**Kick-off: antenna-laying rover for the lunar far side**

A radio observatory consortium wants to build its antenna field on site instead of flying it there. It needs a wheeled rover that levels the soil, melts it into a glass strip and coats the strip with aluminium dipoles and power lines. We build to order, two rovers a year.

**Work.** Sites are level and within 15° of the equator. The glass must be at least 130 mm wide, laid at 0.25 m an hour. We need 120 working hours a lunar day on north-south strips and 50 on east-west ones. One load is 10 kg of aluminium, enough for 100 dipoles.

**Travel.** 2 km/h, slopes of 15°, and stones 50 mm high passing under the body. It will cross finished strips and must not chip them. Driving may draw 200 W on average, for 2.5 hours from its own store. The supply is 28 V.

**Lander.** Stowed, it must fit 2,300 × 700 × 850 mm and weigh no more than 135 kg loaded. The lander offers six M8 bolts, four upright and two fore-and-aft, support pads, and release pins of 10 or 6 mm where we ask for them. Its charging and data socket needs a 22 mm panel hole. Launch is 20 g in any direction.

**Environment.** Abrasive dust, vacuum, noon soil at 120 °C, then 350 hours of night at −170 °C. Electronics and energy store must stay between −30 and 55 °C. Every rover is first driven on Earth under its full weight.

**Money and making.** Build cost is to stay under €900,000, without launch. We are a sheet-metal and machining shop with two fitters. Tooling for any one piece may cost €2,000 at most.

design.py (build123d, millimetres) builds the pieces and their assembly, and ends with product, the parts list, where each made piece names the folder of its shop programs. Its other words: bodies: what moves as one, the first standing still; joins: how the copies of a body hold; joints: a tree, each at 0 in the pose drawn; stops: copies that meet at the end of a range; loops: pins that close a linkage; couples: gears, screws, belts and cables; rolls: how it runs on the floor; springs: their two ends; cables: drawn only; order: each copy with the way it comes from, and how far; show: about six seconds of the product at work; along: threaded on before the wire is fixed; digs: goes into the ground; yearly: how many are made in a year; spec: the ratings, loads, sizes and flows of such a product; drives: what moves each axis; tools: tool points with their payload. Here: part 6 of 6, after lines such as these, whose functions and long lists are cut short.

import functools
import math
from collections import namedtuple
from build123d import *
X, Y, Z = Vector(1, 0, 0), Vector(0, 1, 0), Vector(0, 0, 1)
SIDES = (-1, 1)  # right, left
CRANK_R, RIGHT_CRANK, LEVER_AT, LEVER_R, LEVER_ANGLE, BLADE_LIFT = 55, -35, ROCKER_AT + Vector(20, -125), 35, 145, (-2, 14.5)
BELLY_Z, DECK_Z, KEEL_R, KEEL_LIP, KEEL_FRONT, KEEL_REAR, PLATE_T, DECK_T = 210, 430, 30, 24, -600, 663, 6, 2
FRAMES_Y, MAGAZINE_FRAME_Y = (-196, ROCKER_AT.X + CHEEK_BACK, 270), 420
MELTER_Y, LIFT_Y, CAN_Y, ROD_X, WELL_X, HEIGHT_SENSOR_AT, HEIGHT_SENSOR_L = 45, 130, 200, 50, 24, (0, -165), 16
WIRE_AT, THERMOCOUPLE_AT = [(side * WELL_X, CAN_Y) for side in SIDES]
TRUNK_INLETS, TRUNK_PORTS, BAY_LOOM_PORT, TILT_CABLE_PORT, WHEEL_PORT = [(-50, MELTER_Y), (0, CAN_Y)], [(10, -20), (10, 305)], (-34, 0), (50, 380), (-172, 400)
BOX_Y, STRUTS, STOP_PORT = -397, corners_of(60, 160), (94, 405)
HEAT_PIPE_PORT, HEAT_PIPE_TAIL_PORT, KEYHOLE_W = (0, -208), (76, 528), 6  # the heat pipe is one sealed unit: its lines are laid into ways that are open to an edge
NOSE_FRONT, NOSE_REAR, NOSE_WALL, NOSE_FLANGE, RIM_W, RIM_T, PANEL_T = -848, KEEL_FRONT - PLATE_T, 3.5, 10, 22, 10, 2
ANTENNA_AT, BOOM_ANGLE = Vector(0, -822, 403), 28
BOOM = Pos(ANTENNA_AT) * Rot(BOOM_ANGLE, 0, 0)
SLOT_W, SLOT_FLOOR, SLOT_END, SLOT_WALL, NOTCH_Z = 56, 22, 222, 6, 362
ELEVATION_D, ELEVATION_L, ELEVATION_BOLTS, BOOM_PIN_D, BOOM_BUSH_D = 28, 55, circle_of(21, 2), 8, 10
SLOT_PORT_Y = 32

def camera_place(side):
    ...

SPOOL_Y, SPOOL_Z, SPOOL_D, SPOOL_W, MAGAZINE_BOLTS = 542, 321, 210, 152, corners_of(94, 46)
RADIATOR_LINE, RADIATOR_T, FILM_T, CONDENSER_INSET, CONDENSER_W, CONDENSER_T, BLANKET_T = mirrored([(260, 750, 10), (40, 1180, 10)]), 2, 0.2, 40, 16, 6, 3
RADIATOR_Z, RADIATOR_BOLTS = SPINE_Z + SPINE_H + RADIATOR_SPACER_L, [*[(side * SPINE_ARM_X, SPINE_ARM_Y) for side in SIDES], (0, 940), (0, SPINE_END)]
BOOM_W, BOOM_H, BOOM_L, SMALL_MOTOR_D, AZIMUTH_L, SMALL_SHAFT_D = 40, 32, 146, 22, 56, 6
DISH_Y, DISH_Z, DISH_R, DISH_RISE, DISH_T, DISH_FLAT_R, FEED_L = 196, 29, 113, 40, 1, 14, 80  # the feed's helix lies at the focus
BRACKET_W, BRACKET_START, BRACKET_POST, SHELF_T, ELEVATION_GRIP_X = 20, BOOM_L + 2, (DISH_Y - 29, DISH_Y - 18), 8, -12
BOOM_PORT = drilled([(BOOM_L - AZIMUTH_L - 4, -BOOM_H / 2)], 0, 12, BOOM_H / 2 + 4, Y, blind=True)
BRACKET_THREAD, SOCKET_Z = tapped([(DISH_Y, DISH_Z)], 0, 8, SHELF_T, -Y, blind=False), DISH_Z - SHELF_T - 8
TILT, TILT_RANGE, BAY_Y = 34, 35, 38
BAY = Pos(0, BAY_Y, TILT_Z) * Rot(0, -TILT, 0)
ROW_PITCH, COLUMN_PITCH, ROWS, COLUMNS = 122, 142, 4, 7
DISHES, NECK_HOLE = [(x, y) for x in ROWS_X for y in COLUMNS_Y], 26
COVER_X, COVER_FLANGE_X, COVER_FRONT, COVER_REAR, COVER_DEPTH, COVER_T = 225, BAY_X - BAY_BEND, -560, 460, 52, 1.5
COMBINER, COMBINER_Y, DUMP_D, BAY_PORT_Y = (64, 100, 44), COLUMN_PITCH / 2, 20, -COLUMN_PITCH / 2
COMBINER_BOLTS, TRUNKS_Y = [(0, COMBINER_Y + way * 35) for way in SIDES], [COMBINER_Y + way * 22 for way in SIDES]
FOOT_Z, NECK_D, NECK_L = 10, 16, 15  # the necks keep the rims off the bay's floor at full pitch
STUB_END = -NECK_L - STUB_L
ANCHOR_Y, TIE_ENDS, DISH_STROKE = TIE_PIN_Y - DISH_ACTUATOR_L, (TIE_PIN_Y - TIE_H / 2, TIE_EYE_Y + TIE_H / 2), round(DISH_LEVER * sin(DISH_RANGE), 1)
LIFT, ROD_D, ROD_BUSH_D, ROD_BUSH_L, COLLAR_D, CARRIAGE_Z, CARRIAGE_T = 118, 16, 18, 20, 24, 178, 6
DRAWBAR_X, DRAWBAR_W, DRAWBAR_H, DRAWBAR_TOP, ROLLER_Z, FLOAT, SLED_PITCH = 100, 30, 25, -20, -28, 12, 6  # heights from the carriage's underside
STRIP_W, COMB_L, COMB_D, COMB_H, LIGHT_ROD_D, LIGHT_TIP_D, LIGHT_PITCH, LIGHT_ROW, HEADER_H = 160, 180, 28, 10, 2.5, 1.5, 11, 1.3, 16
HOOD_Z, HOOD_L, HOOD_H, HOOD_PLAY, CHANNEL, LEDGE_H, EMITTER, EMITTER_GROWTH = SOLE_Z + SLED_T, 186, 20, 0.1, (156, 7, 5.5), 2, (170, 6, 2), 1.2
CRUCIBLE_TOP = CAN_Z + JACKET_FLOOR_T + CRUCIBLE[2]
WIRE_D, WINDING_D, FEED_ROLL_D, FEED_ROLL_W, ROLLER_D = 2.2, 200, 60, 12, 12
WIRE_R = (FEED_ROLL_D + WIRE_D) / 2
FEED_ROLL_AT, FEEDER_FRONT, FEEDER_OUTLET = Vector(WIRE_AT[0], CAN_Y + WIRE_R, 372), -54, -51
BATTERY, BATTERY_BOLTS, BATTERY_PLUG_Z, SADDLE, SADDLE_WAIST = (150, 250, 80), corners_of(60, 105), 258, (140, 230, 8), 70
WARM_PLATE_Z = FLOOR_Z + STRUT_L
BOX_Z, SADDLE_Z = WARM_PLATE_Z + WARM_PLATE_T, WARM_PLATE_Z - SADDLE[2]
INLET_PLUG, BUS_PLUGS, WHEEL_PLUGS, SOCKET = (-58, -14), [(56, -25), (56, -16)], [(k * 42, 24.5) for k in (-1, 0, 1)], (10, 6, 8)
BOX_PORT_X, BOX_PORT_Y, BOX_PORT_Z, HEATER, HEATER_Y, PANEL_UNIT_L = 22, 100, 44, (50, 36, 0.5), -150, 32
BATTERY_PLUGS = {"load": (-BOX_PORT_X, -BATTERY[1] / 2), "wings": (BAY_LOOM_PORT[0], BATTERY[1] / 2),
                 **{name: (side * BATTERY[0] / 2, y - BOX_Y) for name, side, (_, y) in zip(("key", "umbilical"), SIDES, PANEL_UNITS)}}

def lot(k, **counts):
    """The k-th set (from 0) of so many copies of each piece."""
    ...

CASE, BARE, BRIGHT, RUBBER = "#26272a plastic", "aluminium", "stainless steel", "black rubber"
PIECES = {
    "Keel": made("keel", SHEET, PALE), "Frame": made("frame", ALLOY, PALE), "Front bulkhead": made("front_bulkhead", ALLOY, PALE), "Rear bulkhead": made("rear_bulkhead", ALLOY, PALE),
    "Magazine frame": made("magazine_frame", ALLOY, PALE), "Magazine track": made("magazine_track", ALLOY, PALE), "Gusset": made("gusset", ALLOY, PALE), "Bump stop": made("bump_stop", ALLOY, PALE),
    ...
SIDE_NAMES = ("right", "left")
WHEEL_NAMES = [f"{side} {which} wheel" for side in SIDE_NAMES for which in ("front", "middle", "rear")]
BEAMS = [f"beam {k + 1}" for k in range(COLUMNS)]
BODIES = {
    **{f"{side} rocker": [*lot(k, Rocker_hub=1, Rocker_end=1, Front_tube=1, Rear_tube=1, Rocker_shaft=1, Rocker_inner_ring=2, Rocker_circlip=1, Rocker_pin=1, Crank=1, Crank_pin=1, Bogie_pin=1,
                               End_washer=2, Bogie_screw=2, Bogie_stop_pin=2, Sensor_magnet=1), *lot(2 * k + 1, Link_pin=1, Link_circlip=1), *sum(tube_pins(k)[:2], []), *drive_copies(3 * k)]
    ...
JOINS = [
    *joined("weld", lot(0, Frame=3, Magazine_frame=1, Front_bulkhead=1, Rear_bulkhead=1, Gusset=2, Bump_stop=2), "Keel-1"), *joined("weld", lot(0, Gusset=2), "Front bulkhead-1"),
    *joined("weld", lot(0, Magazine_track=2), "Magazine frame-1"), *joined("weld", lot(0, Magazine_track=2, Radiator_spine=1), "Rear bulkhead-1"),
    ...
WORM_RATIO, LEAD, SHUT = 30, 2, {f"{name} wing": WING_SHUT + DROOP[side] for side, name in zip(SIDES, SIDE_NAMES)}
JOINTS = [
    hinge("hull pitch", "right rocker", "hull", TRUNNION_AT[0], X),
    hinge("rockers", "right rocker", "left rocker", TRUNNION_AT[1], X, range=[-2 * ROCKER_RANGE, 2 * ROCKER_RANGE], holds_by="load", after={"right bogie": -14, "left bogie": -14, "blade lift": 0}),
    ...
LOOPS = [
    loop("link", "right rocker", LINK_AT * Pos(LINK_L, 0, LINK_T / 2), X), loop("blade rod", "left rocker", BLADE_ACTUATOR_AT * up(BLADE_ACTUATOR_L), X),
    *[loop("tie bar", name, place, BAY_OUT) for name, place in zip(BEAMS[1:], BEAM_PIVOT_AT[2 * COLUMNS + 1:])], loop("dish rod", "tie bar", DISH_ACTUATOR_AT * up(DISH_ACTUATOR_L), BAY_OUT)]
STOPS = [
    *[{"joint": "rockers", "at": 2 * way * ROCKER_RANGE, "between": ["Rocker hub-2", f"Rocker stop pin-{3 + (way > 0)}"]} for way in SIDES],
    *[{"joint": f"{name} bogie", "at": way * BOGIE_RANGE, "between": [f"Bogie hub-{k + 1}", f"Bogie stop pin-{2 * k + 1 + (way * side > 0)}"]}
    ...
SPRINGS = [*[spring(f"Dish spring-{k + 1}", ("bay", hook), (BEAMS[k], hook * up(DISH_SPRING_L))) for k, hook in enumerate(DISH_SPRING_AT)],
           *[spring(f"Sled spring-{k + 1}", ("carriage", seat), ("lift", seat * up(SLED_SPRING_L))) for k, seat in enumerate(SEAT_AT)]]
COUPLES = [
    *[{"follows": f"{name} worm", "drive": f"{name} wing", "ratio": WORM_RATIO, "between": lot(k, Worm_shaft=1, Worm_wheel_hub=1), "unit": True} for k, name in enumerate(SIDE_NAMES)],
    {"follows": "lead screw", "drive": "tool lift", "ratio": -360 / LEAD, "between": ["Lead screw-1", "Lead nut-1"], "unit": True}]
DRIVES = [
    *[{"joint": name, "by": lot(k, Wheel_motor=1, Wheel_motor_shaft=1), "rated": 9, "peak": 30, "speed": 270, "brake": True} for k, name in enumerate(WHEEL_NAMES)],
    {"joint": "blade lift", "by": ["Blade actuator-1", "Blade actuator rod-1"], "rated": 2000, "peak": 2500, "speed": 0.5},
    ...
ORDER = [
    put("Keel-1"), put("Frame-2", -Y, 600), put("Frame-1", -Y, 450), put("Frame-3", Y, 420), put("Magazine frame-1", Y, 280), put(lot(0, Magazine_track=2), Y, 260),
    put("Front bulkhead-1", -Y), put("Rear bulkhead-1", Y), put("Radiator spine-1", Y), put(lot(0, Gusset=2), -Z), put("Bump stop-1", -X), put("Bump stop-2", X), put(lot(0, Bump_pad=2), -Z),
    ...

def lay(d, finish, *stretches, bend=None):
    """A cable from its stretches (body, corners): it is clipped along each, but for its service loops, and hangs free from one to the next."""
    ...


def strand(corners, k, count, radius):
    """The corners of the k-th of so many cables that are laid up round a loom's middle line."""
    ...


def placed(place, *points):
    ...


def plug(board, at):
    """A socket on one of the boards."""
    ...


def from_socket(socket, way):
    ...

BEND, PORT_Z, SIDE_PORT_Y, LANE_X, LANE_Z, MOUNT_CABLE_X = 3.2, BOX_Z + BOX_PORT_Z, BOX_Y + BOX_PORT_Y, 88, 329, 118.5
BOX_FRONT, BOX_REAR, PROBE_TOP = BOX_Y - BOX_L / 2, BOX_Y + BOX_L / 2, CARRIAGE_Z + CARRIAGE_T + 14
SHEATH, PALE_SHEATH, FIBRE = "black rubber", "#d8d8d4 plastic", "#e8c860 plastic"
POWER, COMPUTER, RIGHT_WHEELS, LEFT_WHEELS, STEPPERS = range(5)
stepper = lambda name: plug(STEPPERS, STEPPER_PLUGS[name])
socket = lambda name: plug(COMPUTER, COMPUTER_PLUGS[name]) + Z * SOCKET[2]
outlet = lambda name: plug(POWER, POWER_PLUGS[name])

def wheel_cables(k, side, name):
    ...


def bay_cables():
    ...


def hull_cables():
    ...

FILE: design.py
def front_cables():
    nose = lambda k: strand([(BOX_PORT_X, BOX_FRONT + 26, PORT_Z), (BOX_PORT_X, NOSE_REAR - 32, PORT_Z)], k, 5, 4.5)
    down = lambda k, z: strand([(-BOX_PORT_X, BOX_FRONT + 22, PORT_Z), (-BOX_PORT_X, BOX_FRONT - 18, PORT_Z), (-BOX_PORT_X, BOX_FRONT - 18, z), (-BOX_PORT_X, BOX_Y + BATTERY_PLUGS["load"][1], z)], k, 4, 4.2)
    # A service loop hangs in the nose and pays out through the slot's port as the boom swings; the coaxial cable has a second one under the dish, which winds round the bracket
    to_boom = lambda k, start, x: ("hull", from_socket(start, nose(k)) + [(x, -670, 275), (x, -750, 262), *placed(BOOM, (x, SLOT_PORT_Y, -60), (x, SLOT_PORT_Y, -28))])
    under_boom = lambda x, *more: ("boom", placed(BOOM, (x, SLOT_PORT_Y + 10, -18.5), *more))
    port_y, motor_x = BOOM_PORT[0].at.X, -SLOT_W / 2 - SLOT_WALL - ELEVATION_L + 14
    return [
        *[lay(4, SHEATH, ("hull", from_socket(socket(f"{name} camera"), nose(k)) + [(side * 70, -638, 455), *placed(camera_place(side), (0, 0, -52), (0, 0, -24))])) for k, (side, name) in enumerate(zip(SIDES, SIDE_NAMES))],
        lay(4, SHEATH, ("hull", from_socket(stepper("elevation"), nose(2)) + [(-30, -710, 370), (motor_x, -770, ANTENNA_AT.Z), (motor_x, ANTENNA_AT.Y + ELEVATION_D / 2, ANTENNA_AT.Z)])),
        lay(3, SHEATH, to_boom(3, stepper("azimuth"), -2), under_boom(-2, (-2, port_y - 3, -18.5), (-2, port_y + 3, -5), (-2, port_y + 4, -2))),
        lay(3, SHEATH, to_boom(4, socket("antenna"), 4), under_boom(4, (12, 60, -18.5), (BOOM_W / 2 + 3, 85, -18.5), (BOOM_W / 2 + 3, 125, 5), (70, 150, 5), (70, DISH_Y, 5), (40, DISH_Y, 3)),
            ("antenna", placed(BOOM, (BRACKET_W / 2 + 6, DISH_Y, SOCKET_Z - 12), (0, DISH_Y, SOCKET_Z - 12), (0, DISH_Y, SOCKET_Z)))),
        *[lay(5, colour, ("hull", from_socket(outlet("battery") + Y * y, down(k, BATTERY_PLUG_Z)))) for k, (colour, y) in enumerate((("red rubber", 3.6), (SHEATH, -3.6)))],
        lay(2.5, SHEATH, ("hull", from_socket(socket("sleep"), down(3, BATTERY_PLUG_Z)))),
        lay(2.5, SHEATH, ("hull", from_socket(outlet("heater"), down(2, WARM_PLATE_Z - 9)[:3]) + [(-BOX_PORT_X, BOX_Y + HEATER_Y - HEATER[1] / 2 + 6, WARM_PLATE_Z - HEATER[2] - 1)]))]


def heat_pipe_lines():
    (x, top), port_y, deck, start, end = HEAT_PIPE_TAIL_PORT, HEAT_PIPE_PORT[1], DECK_Z + DECK_T + 7, SADDLE_Z + SADDLE[2] / 2, RADIATOR_Z - CONDENSER_T / 2
    line = [(0, BOX_Y + SADDLE[1] / 2, start), (0, port_y, start), (0, port_y, deck), (0, -170, deck), (x, -100, deck), (x, KEEL_REAR - 16, deck), (x, KEEL_REAR - 16, top), (x, KEEL_REAR + 26, top),
            (x, KEEL_REAR + 26, end), (0, KEEL_REAR + 56, end), (0, RADIATOR_LINE[0][1] + CONDENSER_INSET, end)]
    return [lay(2.5, BRIGHT, ("hull", strand(line, k, 2, 1.4))) for k in range(2)]


def wire():
    x, top = WIRE_AT[0], FEED_ROLL_AT.Z + WIRE_R
    return lay(WIRE_D, "aluminium", ("hull", [(x, SPOOL_Y - 8, SPOOL_Z + (WINDING_D + WIRE_D) / 2 - 0.4), (x, FRAMES_Y[2] + 20, top), (*WIRE_AT, top), (*WIRE_AT, CARRIAGE_Z + CRUCIBLE_TOP - 10)]), bend=WIRE_R)


def jumpers():
    drivers = (RIGHT_WHEELS, LEFT_WHEELS, STEPPERS)
    bus = [outlet("bus"), socket("bus in"), socket("bus out"), *[plug(board, at) for board in drivers for at in BUS_PLUGS]]
    links = [*[(5, outlet(f"drives {k + 1}"), plug(board, INLET_PLUG), 56 - 6 * k) for k, board in enumerate(drivers)], (3, outlet("computer"), socket("supply"), 36),
             (3, outlet("control"), socket("control"), 36), *[(3, a, b, 33) for a, b in zip(bus[::2], bus[1::2])]]
    return [lay(d, SHEATH, ("hull", [*from_socket(a, [(b.X, b.Y, BOX_Z + z)]), b])) for d, a, b, z in links]


def fibres():
    cables = []
    for k, (x, y) in enumerate(DISHES):
        side, way = math.copysign(1, x), math.copysign(1, COMBINER_Y - y)
        z, lane = -34 if abs(x) < ROW_PITCH else -41, side * (COMBINER[0] / 2 - 2 - 5 * (abs(y - COMBINER_Y) // COLUMN_PITCH))
        cables.append(lay(2.5, FIBRE, (BEAMS[k % COLUMNS], placed(BAY, (x, y, FOOT_Z + STUB_END), (x, y, z), (lane + side * 20, y, z))),
                          ("bay", placed(BAY, (lane, y + way * 18, z), (lane, COMBINER_Y - way * COMBINER[1] / 2, z)))))
    for y, port, inlet in zip(TRUNKS_Y, TRUNK_PORTS, TRUNK_INLETS):
        middle = (Vector(port) + Vector(inlet)) / 2
        trunk = {"bay": placed(BAY, (0, y, -COMBINER[2]), (0, y, -COVER_DEPTH - 6)), "hull": [(*port, DECK_Z + 6), (*port, 250), middle + Z * 250, middle + Z * 285],
                 "carriage": [(*inlet, 335), (*inlet, CARRIAGE_Z + CARRIAGE_T + HEADER_H)]}
        # Four limp bundles side by side carry what the dishes' 28 bring
        cables += [lay(6.5, FIBRE, *[(body, strand(corners, k, 4, 4.7)) for body, corners in trunk.items()]) for k in range(4)]
    return cables


# Rails
#   28 V battery: 21 Ah, charged by both wings (38 V, 2.6 A each) through its tracker, or by the lander through the umbilical socket; 20 A fuse on the power board; 4 mm2 leads.
#     The key switch on the front deck opens the pack's latching contactor, and with it every rail. At dusk the computer does so by its sleep cable; at dawn the wings' voltage closes it again.
#   28 V standby: computer 0.5 A (2 A fuse), heater 0.55 A (1 A fuse), relay coil 0.05 A (1 A fuse). The computer feeds cameras, Sun sensor, angle sensors and height sensor, reads the
#     thermocouple, and talks to the lander through the umbilical socket.
#   28 V drives, 17 A, which the controllers share out: behind the stop relay, whose coil runs through the stop button and the watchdog. When it drops, all motors stop, the brakes close and the shutter springs shut.
#     Each outlet has its own fuse: 10 A for each wheel board, 4 A for the stepper board, 2 A for the blade actuator and 1 A for the dish actuator. Each brake's feed has a 0.5 A fuse on its board.
#   3.3 V logic, 1 A a board: a TSR 1-2433 converter on each board feeds its controller, the Hall sensors and the encoders. The CAN bus carries only its pair and ground.
# Loads
#   6 wheel motors, 2.2 A rated and 7.3 A peak: three BTN8982TA half bridges each, on the wheel board of their side; phases (1 mm2), brake (0.25 A, own switch), Hall sensors
#     and encoder share one 6 mm cable along the suspension tubes.
#   Tilt, 2 wing, elevation, azimuth, lift and feed steppers, 1 A at most: one DRV8461 each on the stepper board, in one SPI chain; windings and encoder share one cable, and the tilt's carries its brake
#     (0.15 A, own switch). Each wing's encoder sits in its worm box and has a 3 mm cable to its motor's plug.
#   Blade actuator, 0.7 A, by the left lane, and dish actuator, 0.1 A, by the bay loom: each has its driver inside, and takes supply and CAN pair from its plug on the power board.
#   Shutter, 0.3 A (1 A fuse): power board, by the bay loom. Stop button: power board, by the left lane. Antenna: the computer's radio, by a 3 mm coaxial cable to the feed's SMA socket.
CABLES = [*[cable for k, (side, name) in enumerate(zip(SIDES, SIDE_NAMES)) for cable in wheel_cables(k, side, name)], *bay_cables(), *hull_cables(), *front_cables(), *jumpers(), *fibres(),
          *heat_pipe_lines(), wire()]

WORK_LIFT, FED = -100, 720  # the sled on the shaved soil; degrees of the feed roll
product = {
    "name": "Lunar antenna-laying rover", "yearly": 2, "pieces": PIECES, "bodies": BODIES, "joins": JOINS, "joints": JOINTS, "loops": LOOPS, "stops": STOPS, "springs": SPRINGS, "couples": COUPLES, "drives": DRIVES,
    "rolls": {"along": [0, -1, 0], "wheels": [[name, f"Tread-{k + 1}"] for k, name in enumerate(WHEEL_NAMES)]}, "digs": lot(0, Cutting_edge=2, End_plate=2, Sill=2),
    "tools": [{"on": "Emitter plate-1", "at": (0, MELTER_Y, CARRIAGE_Z + HOOD_Z + LEDGE_H), "payload_kg": 0.5}],  # an allowance for the crucible's charge and for what condenses on the tools; the 10 kg of wire ride on the spool
    "cables": CABLES, "order": ORDER,
    "show": [{"move": {"bay tilt": TILT, **SHUT, "blade lift": BLADE_LIFT[1], "rockers": 0}, "seconds": 1.2},
             {"move": {"roll": 500, "rockers": 0}, "seconds": 1},
             {"move": {"right wing": 0, "left wing": 0, "antenna elevation": 90 - BOOM_ANGLE, "blade lift": 0, "rockers": 0}, "seconds": 1.2},
             {"move": {"bay tilt": 0, "dish pitch": DISH_STROKE, "antenna azimuth": 140, "tool lift": WORK_LIFT - FLOAT / 2, "tool float.slide": FLOAT / 2}, "seconds": 1.2},
             {"move": {"roll": 1100, "dish pitch": 0, "wire feed": FED, "spool": round(FED * FEED_ROLL_D / WINDING_D)}, "seconds": 2, "steady": True}],
    "spec": {"grams": 120000, "volts": 28, "watts": 200, "run_hours": 2.5, "hot": {"Box heater-1": 40, "Emitter plate-1": 1450, "Crucible-1": 1350}}}
